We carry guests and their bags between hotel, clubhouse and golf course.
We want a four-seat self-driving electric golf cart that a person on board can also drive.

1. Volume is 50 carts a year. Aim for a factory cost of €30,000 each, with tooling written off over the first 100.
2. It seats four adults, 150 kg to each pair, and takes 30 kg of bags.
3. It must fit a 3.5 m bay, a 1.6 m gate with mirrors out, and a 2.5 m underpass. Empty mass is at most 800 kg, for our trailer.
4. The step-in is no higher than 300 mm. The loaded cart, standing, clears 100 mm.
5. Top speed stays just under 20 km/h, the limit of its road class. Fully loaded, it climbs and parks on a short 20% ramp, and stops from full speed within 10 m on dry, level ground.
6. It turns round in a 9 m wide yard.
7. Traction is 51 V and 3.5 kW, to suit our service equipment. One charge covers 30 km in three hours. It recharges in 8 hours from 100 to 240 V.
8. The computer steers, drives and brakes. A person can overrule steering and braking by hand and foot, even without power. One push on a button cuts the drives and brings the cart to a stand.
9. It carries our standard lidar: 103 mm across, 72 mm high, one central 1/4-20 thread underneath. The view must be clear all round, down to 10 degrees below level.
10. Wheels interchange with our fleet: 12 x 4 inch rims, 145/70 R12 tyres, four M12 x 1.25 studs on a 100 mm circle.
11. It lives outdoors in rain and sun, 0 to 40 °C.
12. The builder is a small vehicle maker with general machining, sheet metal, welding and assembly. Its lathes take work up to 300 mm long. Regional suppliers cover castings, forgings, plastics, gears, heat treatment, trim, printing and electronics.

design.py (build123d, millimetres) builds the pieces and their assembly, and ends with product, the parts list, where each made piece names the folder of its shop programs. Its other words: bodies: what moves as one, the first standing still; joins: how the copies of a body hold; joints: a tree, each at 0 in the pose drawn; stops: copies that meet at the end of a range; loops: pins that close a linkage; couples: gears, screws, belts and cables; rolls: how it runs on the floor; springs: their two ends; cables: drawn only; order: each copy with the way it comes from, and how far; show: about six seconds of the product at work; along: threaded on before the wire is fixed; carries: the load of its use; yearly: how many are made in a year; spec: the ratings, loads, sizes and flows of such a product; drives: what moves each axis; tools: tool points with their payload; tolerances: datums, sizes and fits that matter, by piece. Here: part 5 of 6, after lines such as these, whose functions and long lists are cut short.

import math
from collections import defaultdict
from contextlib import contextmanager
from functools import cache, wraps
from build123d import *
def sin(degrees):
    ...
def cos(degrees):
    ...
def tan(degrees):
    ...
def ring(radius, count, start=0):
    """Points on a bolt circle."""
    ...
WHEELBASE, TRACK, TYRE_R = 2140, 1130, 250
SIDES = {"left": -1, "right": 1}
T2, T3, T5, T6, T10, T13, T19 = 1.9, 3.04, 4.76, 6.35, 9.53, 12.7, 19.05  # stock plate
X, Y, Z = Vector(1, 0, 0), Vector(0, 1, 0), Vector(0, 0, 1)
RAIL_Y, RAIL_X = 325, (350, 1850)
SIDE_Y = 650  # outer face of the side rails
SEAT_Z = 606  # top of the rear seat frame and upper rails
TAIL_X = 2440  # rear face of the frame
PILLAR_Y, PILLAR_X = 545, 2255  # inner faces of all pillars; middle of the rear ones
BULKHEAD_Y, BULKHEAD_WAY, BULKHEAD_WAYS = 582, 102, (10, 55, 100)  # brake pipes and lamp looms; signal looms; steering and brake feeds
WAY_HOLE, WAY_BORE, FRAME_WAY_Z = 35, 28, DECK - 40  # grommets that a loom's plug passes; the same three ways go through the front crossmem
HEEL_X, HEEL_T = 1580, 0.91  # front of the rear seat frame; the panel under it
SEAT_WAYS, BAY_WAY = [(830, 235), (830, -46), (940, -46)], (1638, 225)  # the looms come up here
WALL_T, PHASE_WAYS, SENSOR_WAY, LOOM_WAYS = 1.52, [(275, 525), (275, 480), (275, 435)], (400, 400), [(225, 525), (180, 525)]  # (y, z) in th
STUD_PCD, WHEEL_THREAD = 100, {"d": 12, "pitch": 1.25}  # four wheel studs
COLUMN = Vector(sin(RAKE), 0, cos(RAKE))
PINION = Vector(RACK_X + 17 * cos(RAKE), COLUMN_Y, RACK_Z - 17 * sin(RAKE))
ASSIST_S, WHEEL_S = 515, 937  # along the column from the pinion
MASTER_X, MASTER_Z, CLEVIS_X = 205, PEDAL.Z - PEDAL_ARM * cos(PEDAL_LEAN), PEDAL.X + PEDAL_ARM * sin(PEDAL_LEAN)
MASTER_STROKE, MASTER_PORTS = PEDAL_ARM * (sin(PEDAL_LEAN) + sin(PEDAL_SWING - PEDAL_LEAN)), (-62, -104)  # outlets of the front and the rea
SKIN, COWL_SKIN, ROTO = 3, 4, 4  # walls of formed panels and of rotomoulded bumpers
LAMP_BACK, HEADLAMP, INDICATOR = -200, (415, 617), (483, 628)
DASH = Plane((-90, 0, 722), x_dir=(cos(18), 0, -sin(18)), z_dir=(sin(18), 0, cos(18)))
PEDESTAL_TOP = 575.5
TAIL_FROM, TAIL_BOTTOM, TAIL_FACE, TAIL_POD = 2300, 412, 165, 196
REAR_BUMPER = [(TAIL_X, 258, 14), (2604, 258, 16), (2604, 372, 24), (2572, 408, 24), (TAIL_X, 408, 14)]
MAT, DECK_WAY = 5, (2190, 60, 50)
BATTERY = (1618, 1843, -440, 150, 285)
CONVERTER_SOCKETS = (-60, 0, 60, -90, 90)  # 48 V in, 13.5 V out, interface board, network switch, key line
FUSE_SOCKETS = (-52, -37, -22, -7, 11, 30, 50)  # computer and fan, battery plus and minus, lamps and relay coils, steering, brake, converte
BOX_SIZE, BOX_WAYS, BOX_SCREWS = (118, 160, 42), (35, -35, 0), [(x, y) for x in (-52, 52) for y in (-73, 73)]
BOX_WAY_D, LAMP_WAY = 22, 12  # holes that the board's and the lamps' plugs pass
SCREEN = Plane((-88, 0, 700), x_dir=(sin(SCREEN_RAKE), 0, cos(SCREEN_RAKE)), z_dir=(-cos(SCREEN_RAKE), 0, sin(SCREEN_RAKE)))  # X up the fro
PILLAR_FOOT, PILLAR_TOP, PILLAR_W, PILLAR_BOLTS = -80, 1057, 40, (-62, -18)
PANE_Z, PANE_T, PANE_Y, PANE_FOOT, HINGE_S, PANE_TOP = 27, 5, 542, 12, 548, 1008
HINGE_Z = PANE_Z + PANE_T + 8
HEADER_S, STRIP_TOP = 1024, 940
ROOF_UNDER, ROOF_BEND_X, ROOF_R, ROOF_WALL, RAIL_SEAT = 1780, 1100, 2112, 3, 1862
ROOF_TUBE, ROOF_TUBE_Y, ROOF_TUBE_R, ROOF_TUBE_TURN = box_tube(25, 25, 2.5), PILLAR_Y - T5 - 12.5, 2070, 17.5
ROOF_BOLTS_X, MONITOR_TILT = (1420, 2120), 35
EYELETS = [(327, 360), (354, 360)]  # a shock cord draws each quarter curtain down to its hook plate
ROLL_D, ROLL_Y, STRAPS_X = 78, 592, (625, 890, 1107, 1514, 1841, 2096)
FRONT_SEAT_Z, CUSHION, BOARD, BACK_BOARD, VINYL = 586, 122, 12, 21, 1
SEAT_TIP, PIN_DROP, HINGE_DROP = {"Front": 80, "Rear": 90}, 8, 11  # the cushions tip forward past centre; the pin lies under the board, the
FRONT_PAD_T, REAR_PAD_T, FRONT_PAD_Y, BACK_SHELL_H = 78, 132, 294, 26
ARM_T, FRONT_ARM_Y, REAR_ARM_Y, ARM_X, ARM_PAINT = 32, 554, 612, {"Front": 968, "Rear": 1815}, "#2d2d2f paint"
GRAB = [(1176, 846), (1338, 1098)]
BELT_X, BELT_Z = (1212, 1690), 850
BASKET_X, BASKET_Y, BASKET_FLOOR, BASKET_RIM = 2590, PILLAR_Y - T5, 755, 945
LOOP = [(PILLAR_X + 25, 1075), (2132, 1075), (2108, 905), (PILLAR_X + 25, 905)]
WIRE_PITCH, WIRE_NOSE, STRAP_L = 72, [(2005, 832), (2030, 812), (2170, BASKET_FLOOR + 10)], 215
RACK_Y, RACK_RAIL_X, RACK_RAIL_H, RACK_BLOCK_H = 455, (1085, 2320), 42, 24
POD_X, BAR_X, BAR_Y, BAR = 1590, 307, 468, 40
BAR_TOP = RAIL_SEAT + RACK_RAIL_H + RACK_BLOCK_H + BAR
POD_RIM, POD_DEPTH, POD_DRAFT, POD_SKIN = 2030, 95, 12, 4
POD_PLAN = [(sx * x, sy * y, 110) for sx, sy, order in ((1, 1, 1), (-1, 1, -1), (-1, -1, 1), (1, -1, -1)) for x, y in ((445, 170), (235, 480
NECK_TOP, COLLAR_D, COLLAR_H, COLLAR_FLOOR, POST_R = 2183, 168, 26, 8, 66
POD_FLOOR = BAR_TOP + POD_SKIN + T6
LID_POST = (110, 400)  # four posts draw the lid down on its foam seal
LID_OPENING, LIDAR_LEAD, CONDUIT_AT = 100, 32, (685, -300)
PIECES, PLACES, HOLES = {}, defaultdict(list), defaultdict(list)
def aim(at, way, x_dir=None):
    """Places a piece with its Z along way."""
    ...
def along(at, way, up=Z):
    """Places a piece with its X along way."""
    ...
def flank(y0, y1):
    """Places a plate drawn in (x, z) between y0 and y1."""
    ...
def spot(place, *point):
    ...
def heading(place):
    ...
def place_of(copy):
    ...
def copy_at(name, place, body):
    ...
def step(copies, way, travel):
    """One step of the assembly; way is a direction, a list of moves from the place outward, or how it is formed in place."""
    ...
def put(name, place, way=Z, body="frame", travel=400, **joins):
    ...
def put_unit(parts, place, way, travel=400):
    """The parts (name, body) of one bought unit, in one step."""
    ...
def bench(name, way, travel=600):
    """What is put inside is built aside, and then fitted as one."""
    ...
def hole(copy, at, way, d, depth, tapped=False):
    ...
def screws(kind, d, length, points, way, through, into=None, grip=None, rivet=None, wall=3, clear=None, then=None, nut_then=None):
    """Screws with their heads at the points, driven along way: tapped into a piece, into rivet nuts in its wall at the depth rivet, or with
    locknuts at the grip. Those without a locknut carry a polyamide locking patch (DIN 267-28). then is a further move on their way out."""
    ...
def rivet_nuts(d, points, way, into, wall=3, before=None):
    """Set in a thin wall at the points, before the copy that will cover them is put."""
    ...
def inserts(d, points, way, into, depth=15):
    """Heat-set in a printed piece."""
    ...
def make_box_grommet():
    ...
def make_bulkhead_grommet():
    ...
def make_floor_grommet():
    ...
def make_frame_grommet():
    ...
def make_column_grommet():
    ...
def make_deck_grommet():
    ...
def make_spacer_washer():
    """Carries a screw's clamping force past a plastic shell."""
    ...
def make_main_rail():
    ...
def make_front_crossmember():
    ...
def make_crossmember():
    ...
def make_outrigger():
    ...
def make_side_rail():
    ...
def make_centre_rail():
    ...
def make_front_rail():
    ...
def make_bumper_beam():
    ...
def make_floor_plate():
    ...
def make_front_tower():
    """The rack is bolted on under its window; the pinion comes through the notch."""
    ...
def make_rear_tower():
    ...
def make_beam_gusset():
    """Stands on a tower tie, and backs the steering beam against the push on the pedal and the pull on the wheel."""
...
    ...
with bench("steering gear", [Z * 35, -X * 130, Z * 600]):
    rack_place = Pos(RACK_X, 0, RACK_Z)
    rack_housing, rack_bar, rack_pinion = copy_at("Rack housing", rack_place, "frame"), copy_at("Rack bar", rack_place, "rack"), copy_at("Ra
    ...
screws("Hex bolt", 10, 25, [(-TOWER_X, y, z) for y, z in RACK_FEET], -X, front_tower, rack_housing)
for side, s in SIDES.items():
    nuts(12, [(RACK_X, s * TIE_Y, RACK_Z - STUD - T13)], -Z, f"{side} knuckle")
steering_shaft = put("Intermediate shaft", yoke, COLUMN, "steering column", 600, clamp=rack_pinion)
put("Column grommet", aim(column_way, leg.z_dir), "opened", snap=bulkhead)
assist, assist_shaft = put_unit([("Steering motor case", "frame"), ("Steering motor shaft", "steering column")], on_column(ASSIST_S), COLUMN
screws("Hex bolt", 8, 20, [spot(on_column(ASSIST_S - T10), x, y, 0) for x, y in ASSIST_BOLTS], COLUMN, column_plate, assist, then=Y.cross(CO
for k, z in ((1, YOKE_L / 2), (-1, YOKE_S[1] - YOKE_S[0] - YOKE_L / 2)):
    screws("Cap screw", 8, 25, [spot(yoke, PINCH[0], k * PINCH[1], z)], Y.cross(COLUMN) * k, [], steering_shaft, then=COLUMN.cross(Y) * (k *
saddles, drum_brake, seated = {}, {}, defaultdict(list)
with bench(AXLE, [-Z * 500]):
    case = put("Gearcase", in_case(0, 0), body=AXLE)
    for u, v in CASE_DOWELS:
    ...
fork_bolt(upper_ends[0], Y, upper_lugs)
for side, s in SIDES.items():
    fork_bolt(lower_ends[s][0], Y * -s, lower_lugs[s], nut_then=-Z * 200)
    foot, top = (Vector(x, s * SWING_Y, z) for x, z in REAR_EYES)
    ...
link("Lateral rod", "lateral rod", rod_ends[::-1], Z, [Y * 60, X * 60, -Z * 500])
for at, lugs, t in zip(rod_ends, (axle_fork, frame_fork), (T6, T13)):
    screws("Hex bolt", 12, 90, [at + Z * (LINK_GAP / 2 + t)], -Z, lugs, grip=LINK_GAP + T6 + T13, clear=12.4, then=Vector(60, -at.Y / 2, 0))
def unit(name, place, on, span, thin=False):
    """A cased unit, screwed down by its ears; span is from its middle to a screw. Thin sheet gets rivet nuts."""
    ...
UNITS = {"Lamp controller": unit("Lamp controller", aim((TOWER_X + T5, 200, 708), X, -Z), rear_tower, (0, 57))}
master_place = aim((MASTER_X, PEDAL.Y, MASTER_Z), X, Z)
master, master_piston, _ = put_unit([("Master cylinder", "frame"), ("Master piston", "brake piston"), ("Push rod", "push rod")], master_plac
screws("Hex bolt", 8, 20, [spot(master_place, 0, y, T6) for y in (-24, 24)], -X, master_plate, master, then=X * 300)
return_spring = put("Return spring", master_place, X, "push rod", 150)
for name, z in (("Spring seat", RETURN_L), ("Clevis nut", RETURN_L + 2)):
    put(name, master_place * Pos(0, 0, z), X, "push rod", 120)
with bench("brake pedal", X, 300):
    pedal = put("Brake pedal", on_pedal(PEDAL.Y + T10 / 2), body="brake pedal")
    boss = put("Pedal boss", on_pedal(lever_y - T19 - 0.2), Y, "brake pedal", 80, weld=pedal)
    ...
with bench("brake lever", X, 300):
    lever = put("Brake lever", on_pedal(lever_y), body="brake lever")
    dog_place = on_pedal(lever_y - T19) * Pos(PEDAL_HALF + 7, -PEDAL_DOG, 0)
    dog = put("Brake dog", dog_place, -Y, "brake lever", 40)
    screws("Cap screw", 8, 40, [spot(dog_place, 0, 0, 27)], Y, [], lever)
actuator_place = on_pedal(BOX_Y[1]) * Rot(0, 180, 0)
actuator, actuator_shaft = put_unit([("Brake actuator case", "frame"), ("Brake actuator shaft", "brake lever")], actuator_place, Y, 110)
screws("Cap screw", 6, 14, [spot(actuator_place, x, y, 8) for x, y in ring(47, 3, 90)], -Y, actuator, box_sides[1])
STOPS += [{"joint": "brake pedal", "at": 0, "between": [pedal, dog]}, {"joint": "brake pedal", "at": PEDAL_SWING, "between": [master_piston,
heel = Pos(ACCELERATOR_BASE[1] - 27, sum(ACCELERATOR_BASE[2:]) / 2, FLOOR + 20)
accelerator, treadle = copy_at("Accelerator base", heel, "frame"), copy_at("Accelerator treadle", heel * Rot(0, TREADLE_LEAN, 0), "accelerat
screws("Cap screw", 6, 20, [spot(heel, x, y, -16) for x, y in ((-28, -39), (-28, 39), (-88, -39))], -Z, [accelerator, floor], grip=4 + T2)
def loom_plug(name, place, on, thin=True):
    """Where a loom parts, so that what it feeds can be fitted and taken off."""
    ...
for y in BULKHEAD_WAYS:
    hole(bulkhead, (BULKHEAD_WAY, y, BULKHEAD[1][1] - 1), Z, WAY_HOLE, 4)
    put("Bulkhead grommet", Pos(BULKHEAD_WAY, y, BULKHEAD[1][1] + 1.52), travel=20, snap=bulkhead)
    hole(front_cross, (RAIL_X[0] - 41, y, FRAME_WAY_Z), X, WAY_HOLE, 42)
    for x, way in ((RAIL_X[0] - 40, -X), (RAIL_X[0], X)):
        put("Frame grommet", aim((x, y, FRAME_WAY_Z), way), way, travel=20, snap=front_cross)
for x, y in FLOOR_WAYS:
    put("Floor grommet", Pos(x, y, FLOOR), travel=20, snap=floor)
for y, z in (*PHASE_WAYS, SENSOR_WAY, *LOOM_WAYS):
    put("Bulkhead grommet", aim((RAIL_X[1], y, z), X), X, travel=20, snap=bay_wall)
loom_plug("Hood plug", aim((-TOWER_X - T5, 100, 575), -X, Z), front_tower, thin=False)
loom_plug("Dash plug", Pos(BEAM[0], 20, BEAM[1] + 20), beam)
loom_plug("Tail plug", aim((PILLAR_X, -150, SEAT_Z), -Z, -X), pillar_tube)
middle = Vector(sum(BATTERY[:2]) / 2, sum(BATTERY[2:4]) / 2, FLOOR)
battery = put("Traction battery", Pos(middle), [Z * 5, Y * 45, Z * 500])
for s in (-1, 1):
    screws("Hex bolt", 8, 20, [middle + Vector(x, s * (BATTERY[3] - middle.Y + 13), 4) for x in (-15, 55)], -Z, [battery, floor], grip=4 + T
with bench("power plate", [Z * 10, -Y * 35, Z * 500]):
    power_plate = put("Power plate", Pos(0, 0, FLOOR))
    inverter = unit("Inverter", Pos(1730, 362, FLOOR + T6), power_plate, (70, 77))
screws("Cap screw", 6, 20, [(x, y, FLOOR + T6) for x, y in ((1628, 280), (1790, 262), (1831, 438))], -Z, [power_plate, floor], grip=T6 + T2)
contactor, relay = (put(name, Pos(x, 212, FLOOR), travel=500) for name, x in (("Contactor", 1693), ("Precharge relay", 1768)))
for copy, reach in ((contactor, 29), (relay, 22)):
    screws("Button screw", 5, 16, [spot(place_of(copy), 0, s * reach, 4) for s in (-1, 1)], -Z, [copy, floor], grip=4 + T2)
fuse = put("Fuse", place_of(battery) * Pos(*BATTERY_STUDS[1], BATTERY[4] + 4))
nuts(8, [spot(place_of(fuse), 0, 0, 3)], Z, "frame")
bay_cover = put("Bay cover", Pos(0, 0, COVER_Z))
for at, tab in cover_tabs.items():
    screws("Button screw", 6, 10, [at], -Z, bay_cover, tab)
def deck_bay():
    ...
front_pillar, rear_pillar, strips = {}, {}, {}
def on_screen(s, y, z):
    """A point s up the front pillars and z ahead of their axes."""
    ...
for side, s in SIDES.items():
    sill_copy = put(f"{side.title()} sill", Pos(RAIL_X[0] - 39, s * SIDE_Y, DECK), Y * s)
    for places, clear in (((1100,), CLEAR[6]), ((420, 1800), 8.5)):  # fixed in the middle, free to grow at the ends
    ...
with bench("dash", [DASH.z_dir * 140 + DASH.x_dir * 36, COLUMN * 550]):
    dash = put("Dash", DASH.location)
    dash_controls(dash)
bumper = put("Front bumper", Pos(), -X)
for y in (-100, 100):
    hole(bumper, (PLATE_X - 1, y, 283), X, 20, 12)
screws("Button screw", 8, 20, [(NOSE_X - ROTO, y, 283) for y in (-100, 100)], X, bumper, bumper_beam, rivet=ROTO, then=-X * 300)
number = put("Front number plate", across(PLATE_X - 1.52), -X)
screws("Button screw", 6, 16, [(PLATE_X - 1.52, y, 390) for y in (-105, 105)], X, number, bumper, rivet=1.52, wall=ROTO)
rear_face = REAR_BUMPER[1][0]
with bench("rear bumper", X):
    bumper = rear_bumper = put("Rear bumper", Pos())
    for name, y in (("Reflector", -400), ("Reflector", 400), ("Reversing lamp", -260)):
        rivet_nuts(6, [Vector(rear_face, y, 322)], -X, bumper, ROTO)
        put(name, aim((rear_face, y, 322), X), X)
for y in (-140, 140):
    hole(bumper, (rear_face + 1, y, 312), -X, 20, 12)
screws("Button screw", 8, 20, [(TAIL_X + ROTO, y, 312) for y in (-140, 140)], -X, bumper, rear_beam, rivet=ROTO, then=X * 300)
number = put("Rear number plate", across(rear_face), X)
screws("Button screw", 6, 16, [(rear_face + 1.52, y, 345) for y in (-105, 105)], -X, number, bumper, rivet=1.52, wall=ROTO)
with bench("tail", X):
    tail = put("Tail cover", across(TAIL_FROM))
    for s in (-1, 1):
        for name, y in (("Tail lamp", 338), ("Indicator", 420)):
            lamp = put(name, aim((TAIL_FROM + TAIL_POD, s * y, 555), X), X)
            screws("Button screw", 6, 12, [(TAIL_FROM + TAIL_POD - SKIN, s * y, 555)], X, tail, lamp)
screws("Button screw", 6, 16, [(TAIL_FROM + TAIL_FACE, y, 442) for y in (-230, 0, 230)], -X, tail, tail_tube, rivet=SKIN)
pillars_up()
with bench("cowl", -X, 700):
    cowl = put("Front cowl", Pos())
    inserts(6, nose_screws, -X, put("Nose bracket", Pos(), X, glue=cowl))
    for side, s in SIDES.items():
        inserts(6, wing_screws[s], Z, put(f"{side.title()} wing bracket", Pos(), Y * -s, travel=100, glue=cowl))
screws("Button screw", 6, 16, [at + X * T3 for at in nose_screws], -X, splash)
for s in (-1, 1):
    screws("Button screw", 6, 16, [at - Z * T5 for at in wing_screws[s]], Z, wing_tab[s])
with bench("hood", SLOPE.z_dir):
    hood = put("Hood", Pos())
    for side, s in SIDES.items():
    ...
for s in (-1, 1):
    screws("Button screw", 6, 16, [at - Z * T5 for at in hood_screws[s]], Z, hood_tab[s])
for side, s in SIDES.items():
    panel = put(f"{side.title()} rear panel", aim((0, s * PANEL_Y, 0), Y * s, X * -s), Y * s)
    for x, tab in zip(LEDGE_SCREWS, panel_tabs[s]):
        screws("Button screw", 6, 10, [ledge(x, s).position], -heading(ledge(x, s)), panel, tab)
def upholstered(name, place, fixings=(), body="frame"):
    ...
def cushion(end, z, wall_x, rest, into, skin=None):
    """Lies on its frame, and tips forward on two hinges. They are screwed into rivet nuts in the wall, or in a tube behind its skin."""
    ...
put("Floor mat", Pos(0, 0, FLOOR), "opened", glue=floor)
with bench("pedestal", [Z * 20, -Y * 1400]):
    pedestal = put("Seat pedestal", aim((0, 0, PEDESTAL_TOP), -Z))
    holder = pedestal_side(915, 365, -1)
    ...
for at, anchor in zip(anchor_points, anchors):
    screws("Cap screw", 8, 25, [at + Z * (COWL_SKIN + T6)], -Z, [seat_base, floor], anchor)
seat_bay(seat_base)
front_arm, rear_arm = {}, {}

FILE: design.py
for side, s in SIDES.items():
    for arms, name, y, bracket, z in ((front_arm, "Front", FRONT_ARM_Y, front_arm_bracket[s], FRONT_SEAT_Z), (rear_arm, "Rear", REAR_ARM_Y, rear_arm_bracket[s], SEAT_Z)):
        arms[s] = put(f"{side.title()} {name.lower()} armrest", flank(s * y, s * (y + ARM_T)), Y * s)
        screws("Button screw", 8, 25, [(ARM_X[name] + k * 24, s * (y - T10), z + 24) for k in (-1, 1)], Y * s, bracket, arms[s])
cushion("Front", FRONT_SEAT_Z, 760 + (PEDESTAL_TOP + 20 - FRONT_SEAT_Z + PIN_DROP + HINGE_DROP) * tan(3), tubes[0], pedestal)
cushion("Rear", SEAT_Z, HEEL_X - HEEL_T, seat_side[-1], seat_front, heel_panel)
with bench("grab rail", Z, 700):
    grab_rail = put("Grab rail", Pos())
    rise = Vector(GRAB[1][0] - GRAB[0][0], 0, GRAB[1][1] - GRAB[0][1]).normalized()
    rail_end = {s: put("Grab rail end", along((GRAB[0][0], s * (FRONT_ARM_Y - 12.5), GRAB[0][1]), rise, Y * s), -rise, travel=110, weld=grab_rail) for s in (-1, 1)}
    back_bar = put("Back bar", back_bar_place(25 - FRONT_ARM_Y), -X, weld=grab_rail)
    back_post = put("Back post", Pos(), -Z, weld=back_bar)
    forward = Vector(-cos(10), 0, sin(10))
    for s in (-1, 1):
        seat = back_bar_place(s * FRONT_PAD_Y).position + forward * 36 + forward.cross(Y) * 36
        with bench(f"front backrest {s + 2}", forward):
            fixings = [back_bar_place(s * FRONT_PAD_Y + y).position + forward * 36 for y in (-90, 90)]
            board = upholstered("Front back", aim(seat, forward, Y), fixings)
            for at in fixings:
                put("Backrest spacer", along(at, -forward, Y), -forward, travel=40, glue=board)
            shell = put("Front back shell", aim(seat, -forward, Y), -forward, glue=board)
        screws("Button screw", 6, 55, [back_bar_place(s * FRONT_PAD_Y + y).position - forward * 10 for y in (-90, 90)], forward, [back_bar, shell])
screws("Button screw", 8, 20, [(1168, 0, FRONT_SEAT_Z - T6)], Z, post_tab, back_post)
for s in (-1, 1):
    screws("Button screw", 6, 45, [Vector(GRAB[0][0], s * (FRONT_ARM_Y + ARM_T), GRAB[0][1]) + rise * k for k in (55, 75)], Y * -s, [front_arm[s], grab_rail], rail_end[s])
# Basket and rear backrest
deck_bay()
with bench("basket stand", Z):
    foot = put("Basket foot", along((2540, -260, REAR_BUMPER[3][1] + 12.5), Y))
    legs = [put("Basket leg", along((2540, y, REAR_BUMPER[3][1] + 25), Z, X), weld=foot) for y in (-170, 170)]
for y in (-235, 235):
    hole(foot, (2540, y, REAR_BUMPER[3][1] + 26), -Z, 12, 6)
screws("Button screw", 6, 16, [(2540, y, REAR_BUMPER[3][1] + ROOF_TUBE["wall"]) for y in (-235, 235)], -Z, foot, rear_bumper, rivet=ROOF_TUBE["wall"], wall=ROTO, then=Z * 40)
lean = Vector(LOOP[1][0] - LOOP[2][0], 0, LOOP[1][1] - LOOP[2][1]).normalized()
forward, middle = lean.cross(Y), Vector((LOOP[1][0] + LOOP[2][0]) / 2, 0, (LOOP[1][1] + LOOP[2][1]) / 2)
with bench("basket", [Z * 120, X * 700]):
    basket_rim, basket_hoop = put("Basket rim", Pos()), put("Basket hoop", Pos(), -Z)
    basket_bracket, loops = {}, {}
    for s in (-1, 1):
        basket_bracket[s] = put("Basket bracket", flank(s * BASKET_Y, s * PILLAR_Y), Y * s, weld=[basket_rim, basket_hoop])
        put("Basket stay", Pos(0, s * (BASKET_Y - 4), 0), X + Z, weld=[basket_bracket[s], basket_rim])
        loops[s] = put("Backrest loop", Pos(0, s * (BASKET_Y - 11), 0), -X, weld=basket_bracket[s])
    bars = [put("Basket bar", along((x, 14 - BASKET_Y, BASKET_FLOOR + 2), Y), -Z, weld=basket_hoop) for x in (PILLAR_X - 15, 2540)]
    for x in (2335, 2405, 2475):
        put("Basket cross wire", Pos(x, 0, 0), Z, weld=basket_rim)
    wires = [put("Basket long wire", Pos(0, (k - 6.5) * WIRE_PITCH, 0), Z, weld=[basket_rim, *bars]) for k in range(14)]
    # Two straps hang the wires' front ends from the backrest
    high, low = (Vector(x, 0, z) for x, z in WIRE_NOSE[1:])
    normal = (low - high).cross(Y).normalized()
    strap_foot = middle + forward * 11 - lean * (((middle + forward * 11 - high).dot(normal) - 3) / lean.dot(normal))
    straps = {s: put("Basket strap", along(strap_foot + Y * (s * 2.5 * WIRE_PITCH), lean, -forward), weld=wires[round(6.5 + s * 2.5)]) for s in (-1, 1)}
for s in (-1, 1):
    screws("Button screw", 6, 12, [(PILLAR_X, s * BASKET_Y, z) for z in (810, 870, 1000)], Y * s, basket_bracket[s], rear_pillar[s], then=Z * 500 - Y * (s * 500))
strap_eyes = {s: spot(place_of(straps[s]), STRAP_L - 18, 0, 0) for s in (-1, 1)}
with bench("rear backrest", [Z * 300, -X * 300, -Y * 1400]):
    upholstered("Rear back", aim(middle + forward * 11 - lean * 42, forward, Y), [middle + Y * (s * (BASKET_Y - 11)) + forward * 11 + lean * k for s in (-1, 1) for k in (-20, 20)] + [*strap_eyes.values()])
for s in (-1, 1):
    screws("Button screw", 6, 12, [strap_eyes[s] - forward * T3], forward, straps[s])
    screws("Button screw", 6, 30, [middle + Y * (s * (BASKET_Y - 11)) - forward * 11 + lean * k for k in (-20, 20)], forward, loops[s])
    belt = put("Hip belt", along((sum(BELT_X) / 2, s * (FRONT_ARM_Y + ARM_T), BELT_Z), X, Y * s), Z, travel=200)
    screws("Button screw", 6, 16, [(BELT_X[0], s * (FRONT_ARM_Y + ARM_T + 2), BELT_Z)], Y * -s, belt, front_arm[s])
    screws("Button screw", 6, 16, [(BELT_X[1], s * (REAR_ARM_Y - 2), BELT_Z)], Y * s, belt, rear_arm[s])
# Roof frame, roof and windscreen
with bench("roof frame", Z):
    roof_tube = {s: put("Roof side tube", Pos(0, s * ROOF_TUBE_Y, 0)) for s in (-1, 1)}
    roof_cross = {x: put(f"{name} roof tube", under_roof(x, 12.5 - ROOF_TUBE_Y, 12.5) * Rot(0, 0, 90), weld=roof_tube.values())
                  for name, x in zip(("Front", "Middle", "Middle", "Rear"), (560, *ROOF_BOLTS_X, PILLAR_X + 15))}
    gussets = {s: [put(f"{end} roof gusset", flank(s * (PILLAR_Y - T5), s * PILLAR_Y), Y * s, weld=roof_tube[s]) for end in ("Front", "Rear")] for s in (-1, 1)}
    header = put("Header tube", along(on_screen(HEADER_S, T5 - PILLAR_Y, 10), Y, SCREEN.z_dir), -X, weld=[gussets[s][0] for s in (-1, 1)])
    hanger = under_roof(560, 235, 25 + T3)
    monitor_bracket = put("Monitor bracket", hanger, -Z, weld=roof_cross[560])
    loom_plug("Roof plug", under_roof(560, CONDUIT_AT[1], 25) * Rot(180, 0, 0), roof_cross[560])
for s in (-1, 1):
    screws("Button screw", 6, 12, [on_screen(up, s * (PILLAR_Y - T5), 0) for up in (960, 990)], Y * s, gussets[s][0], front_pillar[s])
    screws("Button screw", 6, 12, [(PILLAR_X, s * (PILLAR_Y - T5), z) for z in (1690, 1730)], Y * s, gussets[s][1], rear_pillar[s])
face = hanger * Pos(-24, 0, 0) * Rot(0, MONITOR_TILT - 90, 0) * Pos(-215, 0, 0)
monitor = put("Monitor", face, X - Z)
screws("Button screw", 4, 12, [spot(face, u, v, T3) for u in (-50, 50) for v in (-50, 50)], -heading(face), monitor_bracket, monitor)
for name, y in (("Recorder camera", 0), ("Interior mirror", -300)):
    seat = along(on_screen(HEADER_S - 12.5, y, 10), SCREEN.x_dir, SCREEN.z_dir)
    put(name, seat, -SCREEN.x_dir, travel=100, glue=header)
rear_curtain = put("Rear curtain", Pos(PILLAR_X + 2.5, 0, ROOF_UNDER - 12.5), -X, travel=100)
screws("Button screw", 5, 12, [(PILLAR_X + 0.5, y, ROOF_UNDER - 12.5) for y in (-450, -150, 150, 450)], X, rear_curtain, roof_cross[PILLAR_X + 15], rivet=2)
high_lamp = put("High stop lamp", Pos(PILLAR_X + 27.5, 0, ROOF_UNDER - 12.5), X)
screws("Button screw", 5, 16, [(PILLAR_X + 30.5, y, ROOF_UNDER - 12.5) for y in (-88, 88)], -X, high_lamp, roof_cross[PILLAR_X + 15], rivet=3)
for x in ROOF_BOLTS_X:
    rivet_nuts(8, [Vector(x, s * RACK_Y, ROOF_UNDER) for s in (-1, 1)], -Z, roof_cross[x])
roof_screws, up = [under_roof(560, y, 0).position for y in (-400, -130, 130, 400)], heading(under_roof(560, 0, 0))
with bench("roof", Z):
    roof = put("Roof", Pos())
    rivet_nuts(6, [at + up for at in roof_screws], up, roof)
for at in roof_screws:
    hole(roof_cross[560], at - up * 26, up, 12, 6)
screws("Button screw", 6, 16, [at - up * ROOF_TUBE["wall"] for at in roof_screws], up, roof_cross[560], then=up * -40)
ahead = SCREEN.z_dir
pane_place, hinge_place = SCREEN.offset(PANE_Z).location, SCREEN.location * Pos(HINGE_S, 0, HINGE_Z)


def latch(kind, name, seat, turn):
    """The wing points so many degrees round from up the screen; it turns a quarter back."""
    parts = [copy_at(f"{kind} latch base", seat, "frame"), copy_at(f"{kind} latch wing", seat * Rot(0, 0, turn), name)]
    step(parts, ahead, 100)
    joint(name, "hinge", "frame", seat.position, -ahead, range=[0, 90], holds_by=parts)
    return parts


with bench("windscreen", [SCREEN.x_dir * 8 + ahead * 60, ahead * 300]):
    leaves = put_unit([("Hinge lower leaf", "frame"), ("Hinge upper leaf", "upper pane")], hinge_place, ahead)
    panes = [put("Lower pane", pane_place, -ahead), put("Upper pane", pane_place, -ahead, "upper pane")]
    for pane, leaf, up in zip(panes, leaves, (HINGE_S - 15, HINGE_S + 15)):
        screws("Button screw", 4, 10, [on_screen(up, y, PANE_Z) for y in (-480, -160, 160, 480)], ahead, pane, leaf, clear=5.5)
    put("Screen seal", along(on_screen(PANE_FOOT + 14, 25 - PANE_Y, PANE_Z + PANE_T + 2), Y, SCREEN.x_dir), ahead, glue=panes[0])
    for y in (-495, 495):
        put("Screen grip", SCREEN.location * Pos(HINGE_S + 42, y, PANE_Z + PANE_T), ahead, "upper pane", glue=panes[1])
    seat = SCREEN.location * Pos(PANE_FOOT + 52, -150, PANE_Z + PANE_T)
    foot_latch = latch("Foot", "foot latch", seat, 90)
    screws("Button screw", 4, 12, [spot(seat, 0, y, -PANE_T) for y in (-18, 18)], ahead, panes[0], foot_latch[0], clear=5.5)
for s in (-1, 1):
    screws("Button screw", 4, 10, [on_screen(up, s * (PILLAR_Y - 14), PANE_Z + PANE_T) for up in (PANE_FOOT + 70, 290, HINGE_S - 45)], -ahead, panes[0], strips[s], clear=5.5)
for side, s in SIDES.items():
    seat = SCREEN.location * Pos(HEADER_S, s * 480, 22.5)
    header_latch = latch("Header", f"{side} header latch", seat, 180)
    screws("Button screw", 4, 30, [spot(seat, 0, y, -25) for y in (-18, 18)], ahead, header, header_latch[0], then=SCREEN.x_dir * -450)
joint("upper pane", "hinge", "frame", hinge_place.position, -Y, range=[0, 180], holds_by=[header_latch[1], panes[1]], after={f"{side} header latch": 90 for side in SIDES})
STOPS += [{"joint": "upper pane", "at": 0, "between": [panes[1], strips[1]]}, {"joint": "upper pane", "at": 180, "between": leaves[::-1]}]
# Curtains and mirrors
for side, s in SIDES.items():
    outer = PILLAR_Y + PILLAR_W
    with bench(f"{side} quarter curtain", [Z * 10 + X * 10, Y * (s * 300)]):
        window = put("Quarter window", flank(s * outer, s * (outer + 0.5)), glue=front_pillar[s])
        skirt = put("Quarter skirt", flank(s * (outer + 0.5), s * (outer + 1.5)), Y * s, glue=window)
        for x, z in EYELETS:
            hole(skirt, (x, s * (outer + 2), z), Y * -s, 8, 2)
            put("Eyelet", aim((x, s * (outer + 1.5), z), Y * s), Y * s, travel=20, crimp=skirt)
    curtain = copy_at(f"{side.title()} curtain", Pos(), "frame")
    buckles = [copy_at("Buckle", under_roof(x, s * (ROLL_Y + ROLL_D / 2 + 1.5), ROLL_D / 2 + 3) * Rot(-90 * s, 0, 0), "frame") for x in STRAPS_X]
    step([curtain, *buckles], Y * s, 300)
    for x in (720, 1250, 1700, 2060):
        seat = under_roof(x, s * ROOF_TUBE_Y, 27)
        screws("Button screw", 5, 12, [seat.position], heading(seat), curtain, roof_tube[s], rivet=2)
    door = put(f"{side.title()} mirror", dash_side(s), Y * s)
    screws("Button screw", 6, 30, [spot(dash_side(s), x, 0, 12) for x in (-8, 38)], -heading(dash_side(s)), [door, dash], beam_cap[s])

# Roof rack; sleeves and lidar collar are bedded in sealant, which is not drawn
rack_rail = {}

for s in (-1, 1):
    for x in ROOF_BOLTS_X:
        put("Roof sleeve", along((x, s * RACK_Y, ROOF_UNDER), Z, X), travel=120)
        hole(roof, (x, s * RACK_Y, RAIL_SEAT + 1), -Z, 22, RAIL_SEAT - ROOF_UNDER + 2)  # room for the roof to grow in the sun
    rack_rail[s] = put("Rack rail", along((RACK_RAIL_X[0] + 4, s * RACK_Y, RAIL_SEAT + RACK_RAIL_H / 2), X, -Y))
    for x in ROOF_BOLTS_X:
        screws("Hex bolt", 8, 140, [(x, s * RACK_Y, RAIL_SEAT + RACK_RAIL_H)], -Z, rack_rail[s])
    for x, way in ((RACK_RAIL_X[0] + 4, -X), (RACK_RAIL_X[1] - 4, X)):
        put("Rail plug", aim((x, s * RACK_Y, RAIL_SEAT + RACK_RAIL_H / 2), way, Z), way, travel=30, glue=rack_rail[s])
hole(roof, (*CONDUIT_AT, 1880), -Z, 22, 200)
put("Roof grommet", Pos(*CONDUIT_AT, 1724), travel=140, press=roof)
rack_blocks = {(k, s): put("Rack block", along((POD_X + k * BAR_X - BAR / 2, s * RACK_Y, BAR_TOP - BAR - RACK_BLOCK_H / 2), X)) for k in (-1, 1) for s in (-1, 1)}
# Sensor pod, built on the bench
with bench("pod", Z):
    rack_bars = {k: put("Rack cross bar", along((POD_X + k * BAR_X, -BAR_Y, BAR_TOP - BAR / 2), Y, X)) for k in (-1, 1)}
    tray = put("Pod tray", aim((POD_X, 0, POD_RIM), -Z))
    inward = Vector(cos(POD_DRAFT), 0, sin(POD_DRAFT))
    seat = Vector(POD_X - POD_PLAN[0][0] - 2 + 43 * tan(POD_DRAFT), 0, POD_RIM - 33) + inward * POD_SKIN
    put("Pod pane", aim(seat, inward, Y), inward, travel=60, glue=tray)
    socket_at = Vector(POD_X - 150, -280, POD_RIM - POD_DEPTH)
    hole(tray, socket_at - Z, Z, 25.5, POD_SKIN + 2)
    put("Pod socket", aim(socket_at, -Z), -Z, travel=40)
    put("Socket nut", Pos(socket_at + Z * POD_SKIN), travel=120)
    for at in (Vector(POD_X, s * 405, socket_at.Z) for s in (-1, 1)):
        hole(tray, at - Z, Z, 22, POD_SKIN + 2)
        put("Pod vent", aim(at, -Z), -Z, travel=20, press=tray)  # it snaps in; its barbs are left out
    plate_bolts = {k: [Vector(POD_X + k * BAR_X, y, BAR_TOP) for y in (-160, 160)] for k in (-1, 1)}
    for at in plate_bolts[-1] + plate_bolts[1]:
        hole(tray, at - Z, Z, 16.5, POD_SKIN + 2)
        put("Spacer washer", Pos(at), travel=120)
    with bench("sensor plate", Z):
        pod_plate = put("Pod plate", Pos(POD_X, 0, POD_FLOOR - T6))
        posts = [put("Lidar post", along((POD_X + x, y, POD_FLOOR), Z, X)) for x, y in ring(POST_R, 3)]
        for copy in posts:
            screws("Button screw", 6, 16, [place_of(copy).position - Z * T6], Z, pod_plate, copy)
        for name, x, spread in (("Camera", -368, 10), ("Satellite antenna", 200, 28)):
            UNITS[name] = put(name, Pos(POD_X + x, 0, POD_FLOOR))
            screws("Button screw", 4, 12, [(POD_X + x, y, POD_FLOOR - T6) for y in (-spread, spread)], Z, pod_plate, UNITS[name])
        UNITS["Inertial sensor"] = unit("Inertial sensor", Pos(POD_X - 150, 0, POD_FLOOR), pod_plate, (0, 28))
    for k in (-1, 1):
        screws("Hex bolt", 8, 65, [at + Z * (POD_SKIN + T6) for at in plate_bolts[k]], -Z, [pod_plate, rack_bars[k]], grip=T6 + POD_SKIN + BAR)
    put("Pod seal", Pos(POD_X, 0, POD_RIM), glue=tray)
    with bench("pod lid", Z):
        lid = put("Pod lid", Pos(POD_X, 0, POD_RIM))
        lid_posts = [put("Lid post", along((POD_X + k * LID_POST[0], s * LID_POST[1], POD_RIM), X * s), -Z, glue=lid) for k in (-1, 1) for s in (-1, 1)]
        for copy in lid_posts:
            inserts(6, [place_of(copy).position - Z * (POD_DEPTH - POD_SKIN)], Z, copy)
    screws("Button screw", 6, 16, [place_of(copy).position - Z * POD_DEPTH for copy in lid_posts], Z, tray)
    with bench("lidar", Z):
        collar = put("Lidar collar", Pos(POD_X, 0, NECK_TOP))
        lidar_place = Pos(POD_X, 0, NECK_TOP + COLLAR_FLOOR)
        lidar, _, lidar_rotor = put_unit([("Lidar housing", "frame"), ("Lidar window", "frame"), ("Lidar rotor", "lidar")], lidar_place, Z)
        put("Lidar screw", aim((POD_X, 0, NECK_TOP), -Z), -Z, travel=40)
    for copy in posts:
        screws("Button screw", 6, 45, [place_of(copy).position + Z * (NECK_TOP + COLLAR_H - POD_FLOOR)], -Z, [collar, lid], copy)
    hole(collar, (POD_X - LIDAR_LEAD, 0, NECK_TOP - 1), Z, 16, COLLAR_FLOOR + 2)
for (k, s), copy in rack_blocks.items():
    screws("Cap screw", 6, 80, [(POD_X + k * BAR_X, s * RACK_Y, BAR_TOP)], -Z, [rack_bars[k], copy], rack_rail[s])
    put("Bar plug", aim((POD_X + k * BAR_X, s * BAR_Y, BAR_TOP - BAR / 2), Y * s, Z), Y * s, travel=30, glue=rack_bars[k])
joint("lidar", "hinge", "frame", lidar_place.position, Z)

put("Column switch", on_column(ASSIST_S), COLUMN, travel=220, press=assist)  # clamped on the column tube by a screw of its own
steering_wheel = put("Steering wheel", on_column(WHEEL_S), COLUMN, "steering column")
screws("Cap screw", 8, 25, [PINION + COLUMN * (WHEEL_S + 30)], -COLUMN, steering_wheel, assist_shaft, then=COLUMN * 120)
# Wheels
TYRES = {}
for end, x in (("front", 0), ("rear", WHEELBASE)):
    for side, s in SIDES.items():
        name, face = f"{side} {end} wheel", hub_face(x, s)
        with bench(name, Y * s):
            rim = put("Wheel", face, body=name)
            TYRES[name] = put("Tyre", face, Y * s, name, press=rim)  # its beads are levered over the flange and seated by air
        step([copy_at("Wheel nut", face * Pos(u, v, 12), name) for u, v in ring(STUD_PCD / 2, 4)], Y * s, 50)
        put("Wheel cap", face, Y * s, name, 50, press=rim)  # held by its sprung claws

# A cable that ends in a plug is a sheathed multi-core with both poles. The looms part at the loom plugs and the pod's socket. The small plugs on lamps
# and units, and the ties that hold the looms to the frame every 250 mm, are left out
CABLES = []
POWER, LOOM, PIPE = "#e0701a rubber", "black rubber", "zinc steel"


def cable(d, finish, *route):
    """Runs through the points with bends of 3.3 diameters; a body's name in the route carries the points after it."""
    body, points = "frame", []
    for item in route:
        if isinstance(item, str):
            body = item
        else:
            points.append((body, Vector(item)))
    ways = [(b - a).normalized() for (_, a), (_, b) in zip(points, points[1:])]
    through = [[*points[0], ways[0]]]
    for (body, p), a, b in zip(points[1:], ways, ways[1:]):
        cut = max(3.3 * d * tan(a.get_angle(b) / 2), d / 2)
        through += [[body, p - a * cut, a], [body, p + b * cut, b]]
    CABLES.append({"d": d, "finish": finish, "through": through + [[*points[-1], ways[-1]]]})


def way_through(copy, at, way):
    hole(copy, Vector(at) - Vector(way), way, LAMP_WAY, 7)


def plug_ends(name):
    """For each end of a loom plug, its mouth and a point ahead of it."""
    return [[spot(place_of(UNITS[name]), 0, s * y, 10) for y in (PLUG_HALF, PLUG_HALF + 30)] for s in (-1, 1)]


# Traction, 35 mm2: battery, fuse, contactor, inverter, motor
minus, fuse_out = spot(place_of(battery), *BATTERY_STUDS[0], BATTERY[4] + 11), spot(place_of(fuse), 0, FUSE_REACH, -36)
terminals = [spot(place_of(inverter), x, y, 80) for x, y in INVERTER_STUDS]
switch_in, switch_out = (spot(place_of(contactor), x, 0, 100) for x in (15, -15))
cable(12, POWER, fuse_out, fuse_out - Z * 60, switch_in + Z * 80, switch_in)
cable(12, POWER, switch_out, switch_out + Z * 50, terminals[1] + Z * 64, terminals[1])
cable(12, POWER, minus + Y * 4, (terminals[0].X, terminals[0].Y, minus.Z), terminals[0])
for terminal, v, (y, z) in zip(terminals[2:], (28, 0, -28), PHASE_WAYS):
    stud = spot(place_of(stator), 107, v, 194)
    cable(12, POWER, terminal, (terminal.X, y, z), (1900, y, z), AXLE, stud + Y * 60, stud)
inverter_plugs = [spot(place_of(inverter), x, 40, 84) for x in (-28, -14, 0, 14, 28)]  # contactor coil, key input, control loom, parking brake, encoder
for plug, dy, x, place in zip(inverter_plugs[3:], (4, -4), (1935, 1915), (place_of(parking_brake) * Pos(82.5, 0, 40), place_of(stator) * Rot(0, 0, -62) * Pos(80, 0, 240))):
    y, z = SENSOR_WAY[0] + dy, SENSOR_WAY[1] - 5
    cable(6, LOOM, plug, (plug.X, y, z), (x, y, z), (x - 5, 295, z), AXLE, spot(place, 42, 0, 12), place.position)
coil, (relay_out, relay_in) = spot(place_of(contactor), 0, 22, 50), (spot(place_of(relay), x, 0, 56) for x in (-14, 14))
cable(5, LOOM, inverter_plugs[0], inverter_plugs[0] + Z * 25, (1630, 400, 366), (1630, 280, 320), coil + Y * 35, coil)
cable(4, POWER, switch_in + X * 4, (relay_in.X, relay_in.Y, switch_in.Z), relay_in)
cable(5, LOOM, relay_out, relay_out + Z * 22, (1746, 280, 335), (1714, 345, 365), inverter_plugs[1] + Z * 25, inverter_plugs[1])
# Rear deck: converter, network switch and interface board
converter_plugs = [spot(place_of(UNITS["Converter"]), 68, y, 32) for y in CONVERTER_SOCKETS]
switch_plugs = [spot(place_of(UNITS["Network switch"]), 66, y, 28) for y in (-60, -30, 0, 30, 60)]
board_plugs = [spot(place_of(UNITS["Interface box"]), 56, y, 24) for y in BOX_WAYS]
box_entries = [plug - X * 10 for plug in board_plugs]
# The board's leads end in latching plugs: supply JST VH, stop loop JST XA, inverter throttle Molex MicroClasp, the others Micro-Fit 3.0
for (x, y), entry in (((34, 46), 0), ((34, 29), 1), ((34, 12), 2), ((34, 0), 1), ((34, -12), 2), ((32, -28), 1), ((29, -44), 1)):  # supply, stop loop, contactor, relays, inverter, accelerator, computer
    header = spot(place_of(UNITS["Interface board"]), x, y, 5)
    cable(3, LOOM, header, header + Z * 14, box_entries[entry])
battery_sockets = [spot(place_of(battery), x, y, BATTERY[4] + 10) for x, y in BATTERY_SOCKETS]
fuse_plugs = [spot(place_of(UNITS["Fuse box"]), x, 0, 108) for x in FUSE_SOCKETS]
computer_plugs = [spot(place_of(UNITS["Computer"]), 99, y, 112) for y in (-80, -40, 0, 40, 80)]


def down_deck(plug, dx, dy, z):
    """From a plug or splice on the deck down through the deck's hole, to the height z."""
    x, y = DECK_WAY[0] + dx, DECK_WAY[1] + dy
    return [plug, *[(x, plug.Y, plug.Z)] * (x != plug.X), (x, y, plug.Z), (x, y, z)]


def rear_run(dy):
    """From the deck, through the power bay and under the floor, up into the front seat's pedestal."""
    (y, z), (x0, y0), (x1, y1) = LOOM_WAYS[0], BAY_WAY, SEAT_WAYS[0]
    return [(1985, y + dy, 582), (1905, y + dy, z), (x0, y0 + dy, z), (x0, y0 + dy, 186), (x1, y1 + dy, 186), (x1, y1 + dy, 505 + 3 * dy)]


y, z = LOOM_WAYS[1]
cable(8, POWER, *down_deck(converter_plugs[0], -12, 2, 590), (1975, y - 5, 590), (1905, y, z), (1815, y, z), (1815, y, 588), battery_sockets[1] + Z * 36, battery_sockets[1])
cable(15, LOOM, *down_deck(converter_plugs[1], 4, 3, 578), (2110, 230, 578), *rear_run(5.5), fuse_plugs[6] + Z * 146, fuse_plugs[6])
cable(6, LOOM, box_entries[0], board_plugs[0] + X * 14, board_plugs[0] + Vector(85, 0, 22), converter_plugs[2] + Vector(73, 0, 18), converter_plugs[2])
cable(4, LOOM, converter_plugs[3], converter_plugs[3] + X * 18, switch_plugs[4] + X * 20, switch_plugs[4])
# Control loom to the inverter: throttle, the coil supply of contactor and precharge relay, and CAN from the gateway for direction, speed and faults
control_splice = Vector(DECK_WAY[0] + 9, switch_plugs[3].Y, board_plugs[2].Z)
cable(6, LOOM, box_entries[2], (control_splice.X, board_plugs[2].Y, control_splice.Z), control_splice)
cable(4, LOOM, switch_plugs[3], control_splice)
cable(7, LOOM, *down_deck(control_splice, 9, -13, 590), (2250, 47, 590), (2230, 170, 590), (2160, 270, 622), (2120, 400, 622), (1960, 400, 560), (1905, SENSOR_WAY[0], SENSOR_WAY[1] + 6), (inverter_plugs[2].X, SENSOR_WAY[0], SENSOR_WAY[1] + 6), inverter_plugs[2])
# Signal loom: key line, stop loop, relay coils, accelerator, CAN and Ethernet, from the deck through the front seat to the dash
deck_splice, signal_splice = Vector(DECK_WAY[0] - 4, switch_plugs[1].Y, 712), Vector(SEAT_WAYS[0][0], 60, 479.5)
cable(9, LOOM, *down_deck(deck_splice, -4, -14, 560), (2095, 205, 562), *rear_run(-8.5), signal_splice)
cable(7, LOOM, box_entries[1], board_plugs[1] + X * 35, (deck_splice.X, -330, deck_splice.Z), deck_splice)
for plug in switch_plugs[:2]:
    cable(5, LOOM, plug, plug + X * 25, deck_splice)
cable(4, LOOM, converter_plugs[4], converter_plugs[4] + X * 85, (2228, -140, deck_splice.Z), deck_splice)
cable(8, LOOM, signal_splice, (computer_plugs[3].X, computer_plugs[3].Y, 510), computer_plugs[3])
cable(5, LOOM, signal_splice, fuse_plugs[3] + Vector(0, 10, 100), fuse_plugs[3] + Y * 10)
# Under the front seat: computer, charger and buffer battery
charger_plug, mains_plug = (spot(place_of(UNITS["Charger"]), 97, y, 50) for y in (40, -40))
for y, plug in zip((52, -52), fuse_plugs[1:]):
    stud = spot(place_of(UNITS["Buffer battery"]), 0, y, 177)
    cable(9, LOOM, stud, (plug.X, plug.Y + 10, stud.Z), plug + Y * 10)
cable(7, LOOM, fuse_plugs[0] - Y * 9, fuse_plugs[0] + Vector(0, -9, 25), (1012, 90, 400), (1012, -40, 410), computer_plugs[4] + Z * 31, computer_plugs[4])
fan_plug = spot(place_of(UNITS["Fan"]), 0, -60, 4)
cable(3, LOOM, fuse_plugs[0] + Y * 9, fuse_plugs[0] + Vector(0, 9, 105), (fan_plug.X, fan_plug.Y - 6, 480), fan_plug)
# Mains: inlet to charger, and the earth core to a stud of its own on the seat frame
inlet_plug = spot(place_of(UNITS["Mains inlet"]), 0, 0, -24)
cable(8, "#3a6ec0 rubber", inlet_plug, (inlet_plug.X, 350, inlet_plug.Z), (mains_plug.X, 280, 520), (mains_plug.X, mains_plug.Y, 450), mains_plug)
lug = spot(place_of(UNITS["Earth lug"]), 20, 0, 2.5)
cable(3, "#7ab648 rubber", inlet_plug, (inlet_plug.X + 20, 440, 520), (950, 362, 480), (1004, 362, 440), (1004, lug.Y + 20, 420), (lug.X, lug.Y + 20, lug.Z + 2), lug)
(x0, y0), (x1, y1) = SEAT_WAYS[0], BAY_WAY
cable(6, POWER, charger_plug, charger_plug + Z * 60, (x0 - 9.5, 180, 377), (x0 - 9.5, y0 - 2.5, 350), (x0 - 9.5, y0 - 2.5, 168), (x0 + 70, y0 - 22, 186), (x1 - 70, y1 - 22, 186), (x1 + 9.5, y1 - 2.5, 168),
      (x1 + 9.5, y1 - 2.5, 400), (1690, 170, 470), (1690, 170, 588), battery_sockets[0] + Z * 36, battery_sockets[0])


def front_run(seat_way, way, dx, dy, top):
    """From the pedestal, under the floor and through the front crossmember, up through the bulkhead to the height top; dx and dy place it in the grommets."""
    (x, y0), y, z = SEAT_WAYS[seat_way], BULKHEAD_WAYS[way] + dy, FRAME_WAY_Z - dx
    return [(x + dx, y0 + dy, 190 - dx), (680, y0 + dy + 70 * way - 30, 190 - dx), (430, y, z), *up_front(y, dx, top)]


def up_front(y, dx, top):
    return [(250 + 0.4 * dx, y, FRAME_WAY_Z - dx), (BULKHEAD_WAY - dx, y, 363 - 0.4 * dx), (BULKHEAD_WAY - dx, y, top)]


# Steering (2 x 16 mm2), brake actuator (2 x 6) and lamps (2 x 2.5) each have a fuse and a feed of their own
motor_plugs, actuator_plugs = [spot(on_column(ASSIST_S), -46, -190, z) for z in (32, 58)], [spot(actuator_place, 12, y, 191) for y in (-4, 6)]
lamp_plugs = [spot(place_of(UNITS["Lamp controller"]), 0, y, 38) for y in LAMP_SOCKETS]
(x0, y0), (x1, y1) = SEAT_WAYS[1:]
cable(15, LOOM, fuse_plugs[4], fuse_plugs[4] + Z * 58, (x1, y1 + 6, 433), *front_run(2, 2, 0, 6, 738), (97, -470, 738), motor_plugs[0] - Y * 80, motor_plugs[0])
cable(11, LOOM, fuse_plugs[5], fuse_plugs[5] + Z * 80, (x1, y1 - 7.5, 455), *front_run(2, 2, 0, -7.5, 675), (200, actuator_plugs[0].Y, 700), actuator_plugs[0])
cable(8, LOOM, fuse_plugs[3] - Y * 8, fuse_plugs[3] + Vector(0, -8, 75), (x0 + 7, y0 + 4.5, 450), *front_run(1, 1, 7, 4.5, 665), (160, 110, 670), lamp_plugs[0] + X * 40, lamp_plugs[0])
splice = Vector(150, 50, 725)
cable(8, LOOM, signal_splice, (x0 - 7, y0 + 4.5, 480), *front_run(1, 1, -7, 4.5, 690), splice)
cable(5, LOOM, splice, (112, 10, 750), (110, -440, 752), motor_plugs[1] - Y * 45, motor_plugs[1])
cable(5, LOOM, splice, (215, actuator_plugs[1].Y, 730), actuator_plugs[1])
cable(4, LOOM, splice, (170, 0, MASTER_Z), spot(master_place, 0, -16, 170 - MASTER_X))  # the pressure sensor, which works the stop lamps through the lamp controller
cable(5, LOOM, splice, (195, 40, 600), (275, 100, 500), (303, 100, 395), (335, 85, 275), spot(heel, -70, 35, -7))
cable(6, LOOM, splice, (185, 130, 745), lamp_plugs[1] + Vector(45, 0, 12), lamp_plugs[1])
cable(6, LOOM, splice, (205, 0, 775), (240, -55, 808), (245, -150, 795), *(spot(on_column(s), x, y, 0) for s, x, y in ((612, 8, 36), (622, 30, 0), (WHEEL_S - 150, 26, 0))))  # the column switch
near, far = plug_ends("Dash plug")
cable(7, LOOM, splice, (150, 90, 800), *far[::-1])
dash_splice = near[1] + X * 40
cable(7, LOOM, *near, dash_splice)
for name in ("Stop button", "Key switch"):
    contact = spot(place_of(UNITS[name]), -10, 0, -24)
    cable(5, LOOM, dash_splice, (215, contact.Y, 790), contact - DASH.x_dir * 25, contact)
cable(5, LOOM, dash_splice, spot(place_of(UNITS["Display"]), 0, 0, -30), place_of(UNITS["Display"]).position)
for s in (-1, 1):
    lamp = place_of(UNITS["Side indicator", s])
    cable(3, LOOM, dash_splice, (130, s * 300, 815), (150, s * 500, 760), spot(lamp, 0, 0, -30), lamp.position)
# Lamps: each has its own output on the lamp controller
near, far = plug_ends("Hood plug")
y = BULKHEAD_WAYS[0] + 5
cable(7, LOOM, lamp_plugs[2], lamp_plugs[2] + X * 62, (175, 110, 680), (BULKHEAD_WAY - 6, y, 685), (BULKHEAD_WAY - 6, y, 510), (-85, y, 510), (-85, y, 575), near[0])
for side, s in SIDES.items():
    for y, z in (HEADLAMP, INDICATOR):
        way_through(f"{side.title()} lamp bucket-1", (LAMP_BACK, s * y, z - 14), X)
        cable(4, LOOM, *far, (-135, 165, 570), (-150, s * 300, 590), (-175, s * y, z - 14), (LAMP_BACK, s * y, z - 14))
near, far = plug_ends("Tail plug")
y = BULKHEAD_WAYS[0] + 5
cable(8, LOOM, lamp_plugs[3], lamp_plugs[3] + X * 78, (192, 120, 650), *up_front(y, -5, 660)[::-1], (380, y, FRAME_WAY_Z + 5), (450, y, 196), (690, -262, 196), (1880, -262, 196), (1880, -262, 500), (2000, -262, 590),
      (PILLAR_X, -262, 596), near[0])
for s in (-1, 1):
    for y in (338, 420):
        way_through(tail, (TAIL_FROM + TAIL_POD - SKIN, s * y, 541), X)
        cable(4, LOOM, *far, (2451, -85, 541), (2451, s * 270, 541), (2470, s * y, 541), (TAIL_FROM + TAIL_POD, s * y, 541))
way_through(rear_bumper, (TAIL_X, -260, 375), X)
way_through(rear_bumper, (rear_face, -260, 342), -X)
cable(4, LOOM, *far, (2380, -85, 540), (2380, -260, 500), (2380, -260, 375), (2520, -260, 375), (2560, -260, 342), (rear_face, -260, 342))
conduit_end = Vector(PILLAR_X + 5, 150, 675)
cable(4, LOOM, *far, (2240, -20, 570), (DECK_WAY[0] + 17, DECK_WAY[1], 570), (DECK_WAY[0] + 17, DECK_WAY[1], 666), conduit_end - Y * 40, conduit_end)
cable(14, LOOM, conduit_end, (conduit_end.X, 330, 690), (PILLAR_X + 45, 500, 700), (PILLAR_X + 45, 500, 1110), (PILLAR_X - 10, 532, 1170), (PILLAR_X - 10, 532, 1600), (PILLAR_X + 42, 531, 1700), (PILLAR_X + 42, 90, 1700),
      spot(place_of(high_lamp), 15, 60, -30))
# Pod: from its socket over the roof, through it, and down the left front pillar
pod_way, inner_pins, outer_pins = socket_at + Z * 50, socket_at + Z * 10, socket_at - Z * 18
for name, x, y, z in (("Camera", 21, 0, 17), ("Inertial sensor", 28, 0, 14), ("Satellite antenna", -45, 0, 8)):
    plug = spot(place_of(UNITS[name]), x, y, z)
    out = plug + X * math.copysign(22, x)
    cable(4, LOOM, plug, out, (out.X, -130, out.Z + 4), pod_way + Z * 12, inner_pins)
cable(5, LOOM, spot(lidar_place, -LIDAR_LEAD, 0, 0), (POD_X - LIDAR_LEAD, 0, 2020), pod_way + Z * 25, inner_pins)
roof_splice = Vector(*CONDUIT_AT, 1716)
cable(15, LOOM, outer_pins, (socket_at.X - 8, socket_at.Y, 1873), (1030, CONDUIT_AT[1], 1870), (885, CONDUIT_AT[1], 1881), (765, CONDUIT_AT[1], 1915), (*CONDUIT_AT, 1906), roof_splice)
near, far = plug_ends("Roof plug")
cable(8, LOOM, roof_splice, (*CONDUIT_AT, 1680), near[1] + Y * 40, near[0])
cable(10, LOOM, far[0], far[1] - Y * 120, on_screen(900, -534, -16), on_screen(60, -534, -16), (-40, -534, 684), (BULKHEAD_WAY, -470, 705), *front_run(1, 1, 0, -6.5, 705)[::-1],
      (x0, y0 - 6.5, 465), computer_plugs[2] + Z * 86, computer_plugs[2])
screen_plug = spot(place_of(monitor), 100, -120, 0)
cable(5, LOOM, roof_splice, (*CONDUIT_AT, 1690), (560, 60, 1650), screen_plug + heading(place_of(monitor)) * 30, screen_plug)
recorder_plug = spot(place_of("Recorder camera-1"), -40, 0, -40)
cable(4, LOOM, roof_splice, (*CONDUIT_AT, 1690), (500, -60, 1630), recorder_plug - ahead * 30, recorder_plug)
# Brake pipes: a front and a rear circuit, each from its own outlet, with hoses to the knuckles and the axle
rear_port, front_port = (spot(master_place, 0, -22, z) for z in MASTER_PORTS)
y = BULKHEAD_WAYS[0] - 6
tee, rear_tee = Vector(BULKHEAD_WAY - 18, y, 430), Vector(2215, -240, 345)
cable(5, PIPE, front_port, (BULKHEAD_WAY - 6, y, MASTER_Z), (BULKHEAD_WAY - 6, y, 480), tee)
cable(5, PIPE, rear_port, (rear_port.X, y, MASTER_Z), *up_front(y, -5, 655)[::-1], (380, y, FRAME_WAY_Z + 5), (440, y, 197), (680, -285, 197), (1830, -285, 197))
cable(9, LOOM, (1830, -285, 197), (1930, -280, 200), (1990, -260, 290), AXLE, (2100, -250, 350), rear_tee)
for side, s in SIDES.items():
    cable(5, PIPE, tee, (tee.X, s * 280, tee.Z))
    cable(9, LOOM, (tee.X, s * 280, tee.Z), (tee.X, s * 350, tee.Z), (80, s * 400, 385), f"{side} knuckle", (75, s * 470, 316), (85, s * 520, 316), (88, s * 530, 296))
    crossing = [rear_tee + Vector(0, 40, 40), (2215, -30, 385), (WHEELBASE, 330, TYRE_R + 67)] if s > 0 else [(WHEELBASE, -260, TYRE_R + 67)]
    cable(5, PIPE, AXLE, rear_tee, *crossing, spot(place_of(drum_brake[s]), 67, 0, 0))
for s in (-1, 1):  # the quarter curtains' shock cords
    for k, (x, z) in enumerate(EYELETS):
        cable(3, "#ececea plastic", (x, s * (PILLAR_Y + PILLAR_W + 4), z), (340 + 14 * k, s * (SIDE_Y + 7), 268), (352 + 10 * k, s * (SIDE_Y + 7), 192), (RAIL_X[0] + 27, s * (SIDE_Y - 4), 186))

if __name__ == "__main__":
    assembly = Compound(children=[
        *[place * make_box_grommet() for place in PLACES["Box grommet"]],  # Box grommet
        *[place * make_bulkhead_grommet() for place in PLACES["Bulkhead grommet"]],  # Bulkhead grommet
        *[place * make_floor_grommet() for place in PLACES["Floor grommet"]],  # Floor grommet
        *[place * make_frame_grommet() for place in PLACES["Frame grommet"]],  # Frame grommet
        *[place * make_column_grommet() for place in PLACES["Column grommet"]],  # Column grommet
        *[place * make_deck_grommet() for place in PLACES["Deck grommet"]],  # Deck grommet
        *[place * make_spacer_washer() for place in PLACES["Spacer washer"]],  # Spacer washer
        *[place * make_main_rail() for place in PLACES["Main rail"]],  # Main rail
        *[place * make_front_crossmember() for place in PLACES["Front crossmember"]],  # Front crossmember
        *[place * make_crossmember() for place in PLACES["Crossmember"]],  # Crossmember
        *[place * make_outrigger() for place in PLACES["Outrigger"]],  # Outrigger
        *[place * make_side_rail() for place in PLACES["Side rail"]],  # Side rail
        *[place * make_centre_rail() for place in PLACES["Centre rail"]],  # Centre rail
        *[place * make_front_rail() for place in PLACES["Front rail"]],  # Front rail
        *[place * make_bumper_beam() for place in PLACES["Bumper beam"]],  # Bumper beam
        *[place * make_floor_plate() for place in PLACES["Floor plate"]],  # Floor plate
        *[place * make_front_tower() for place in PLACES["Front tower"]],  # Front tower
        *[place * make_rear_tower() for place in PLACES["Rear tower"]],  # Rear tower
        *[place * make_beam_gusset() for place in PLACES["Beam gusset"]],  # Beam gusset
        *[place * make_tower_tie() for place in PLACES["Tower tie"]],  # Tower tie
        *[place * make_tower_web() for place in PLACES["Tower web"]],  # Tower web
        *[place * make_tower_shelf() for place in PLACES["Tower shelf"]],  # Tower shelf
        *[place * make_floor_anchor() for place in PLACES["Floor anchor"]],  # Floor anchor
        *[place * make_knee_gusset() for place in PLACES["Knee gusset"]],  # Knee gusset
        *[place * make_scuttle_tube() for place in PLACES["Scuttle tube"]],  # Scuttle tube
        *[place * make_bulkhead() for place in PLACES["Bulkhead"]],  # Bulkhead
        *[place * make_rear_post() for place in PLACES["Rear post"]],  # Rear post
        *[place * make_seat_cross_tube() for place in PLACES["Seat cross tube"]],  # Seat cross tube
        *[place * make_upper_rail() for place in PLACES["Upper rail"]],  # Upper rail
        *[place * make_pillar_tube() for place in PLACES["Pillar tube"]],  # Pillar tube
        *[place * make_drop_post() for place in PLACES["Drop post"]],  # Drop post
        *[place * make_rear_beam() for place in PLACES["Rear beam"]],  # Rear beam
        *[place * make_seat_post() for place in PLACES["Seat post"]],  # Seat post
        *[place * make_seat_side_tube() for place in PLACES["Seat side tube"]],  # Seat side tube
        *[place * make_seat_front_tube() for place in PLACES["Seat front tube"]],  # Seat front tube
        *[place * make_bay_wall() for place in PLACES["Bay wall"]],  # Bay wall
        *[place * make_cover_tab() for place in PLACES["Cover tab"]],  # Cover tab
        *[place * make_bay_cover() for place in PLACES["Bay cover"]],  # Bay cover
        *[place * make_ball_joint_socket() for place in PLACES["Ball joint socket"]],  # Ball joint socket
        *[place * make_ball_joint_stud() for place in PLACES["Ball joint stud"]],  # Ball joint stud
        *[place * make_pivot_bush() for place in PLACES["Pivot bush"]],  # Pivot bush
        *[place * make_wishbone_tube() for place in PLACES["Wishbone tube"]],  # Wishbone tube
        *[place * make_wishbone_sleeve() for place in PLACES["Wishbone sleeve"]],  # Wishbone sleeve
        *[place * make_pivot_shim() for place in PLACES["Pivot shim"]],  # Pivot shim
        *[place * make_lower_wishbone_plate() for place in PLACES["Lower wishbone plate"]],  # Lower wishbone plate
        *[place * make_upper_wishbone_plate() for place in PLACES["Upper wishbone plate"]],  # Upper wishbone plate
        *[place * make_wishbone_rib() for place in PLACES["Wishbone rib"]],  # Wishbone rib
        *[place * make_damper_boss() for place in PLACES["Damper boss"]],  # Damper boss
        *[place * make_front_damper_body() for place in PLACES["Front damper body"]],  # Front damper body
        *[place * make_front_damper_rod() for place in PLACES["Front damper rod"]],  # Front damper rod
        *[place * make_rear_damper_body() for place in PLACES["Rear damper body"]],  # Rear damper body
        *[place * make_rear_damper_rod() for place in PLACES["Rear damper rod"]],  # Rear damper rod
        *[place * make_front_damper_eye() for place in PLACES["Front damper eye"]],  # Front damper eye
        *[place * make_rear_damper_eye() for place in PLACES["Rear damper eye"]],  # Rear damper eye
        *[place * make_bump_rubber() for place in PLACES["Bump rubber"]],  # Bump rubber
        *[place * make_front_spring() for place in PLACES["Front spring"]],  # Front spring
        *[place * make_rear_spring() for place in PLACES["Rear spring"]],  # Rear spring
        *[place * make_knuckle_web() for place in PLACES["Knuckle web"]],  # Knuckle web
        *[place * make_knuckle_lug() for place in PLACES["Knuckle lug"]],  # Knuckle lug
        *[place * make_left_steering_arm() for place in PLACES["Left steering arm"]],  # Left steering arm
        *[place * make_right_steering_arm() for place in PLACES["Right steering arm"]],  # Right steering arm
        *[place * make_stub_axle() for place in PLACES["Stub axle"]],  # Stub axle
        *[place * make_front_hub() for place in PLACES["Front hub"]],  # Front hub
        *[place * make_wheel_bearing_inner_ring() for place in PLACES["Wheel bearing inner ring"]],  # Wheel bearing inner ring
        *[place * make_wheel_bearing_outer_ring() for place in PLACES["Wheel bearing outer ring"]],  # Wheel bearing outer ring
        *[place * make_hub_circlip() for place in PLACES["Hub circlip"]],  # Hub circlip
        *[place * make_hub_washer() for place in PLACES["Hub washer"]],  # Hub washer
        *[place * make_bearing_6205_inner_ring() for place in PLACES["Bearing 6205 inner ring"]],  # Bearing 6205 inner ring
        *[place * make_bearing_6205_outer_ring() for place in PLACES["Bearing 6205 outer ring"]],  # Bearing 6205 outer ring
        *[place * make_brake_disc() for place in PLACES["Brake disc"]],  # Brake disc
        *[place * make_brake_caliper() for place in PLACES["Brake caliper"]],  # Brake caliper
        *[place * make_wheel() for place in PLACES["Wheel"]],  # Wheel
        *[place * make_wheel_cap() for place in PLACES["Wheel cap"]],  # Wheel cap
        *[place * make_wheel_nut() for place in PLACES["Wheel nut"]],  # Wheel nut
        *[place * make_wheel_stud() for place in PLACES["Wheel stud"]],  # Wheel stud
        *[place * make_tyre() for place in PLACES["Tyre"]],  # Tyre
        *[place * make_rack_housing() for place in PLACES["Rack housing"]],  # Rack housing
        *[place * make_rack_bar() for place in PLACES["Rack bar"]],  # Rack bar
        *[place * make_rack_pinion() for place in PLACES["Rack pinion"]],  # Rack pinion
        *[place * make_tie_rod_socket() for place in PLACES["Tie rod socket"]],  # Tie rod socket
        *[place * make_tie_rod() for place in PLACES["Tie rod"]],  # Tie rod
        *[place * make_tie_rod_end_socket() for place in PLACES["Tie rod end socket"]],  # Tie rod end socket
        *[place * make_tie_rod_end_stud() for place in PLACES["Tie rod end stud"]],  # Tie rod end stud
        *[place * make_jam_nut() for place in PLACES["Jam nut"]],  # Jam nut
        *[place * make_intermediate_shaft() for place in PLACES["Intermediate shaft"]],  # Intermediate shaft
        *[place * make_steering_motor_case() for place in PLACES["Steering motor case"]],  # Steering motor case
        *[place * make_steering_motor_shaft() for place in PLACES["Steering motor shaft"]],  # Steering motor shaft
        *[place * make_column_switch() for place in PLACES["Column switch"]],  # Column switch
        *[place * make_steering_wheel() for place in PLACES["Steering wheel"]],  # Steering wheel
        *[place * make_steering_beam() for place in PLACES["Steering beam"]],  # Steering beam
        *[place * make_column_plate() for place in PLACES["Column plate"]],  # Column plate
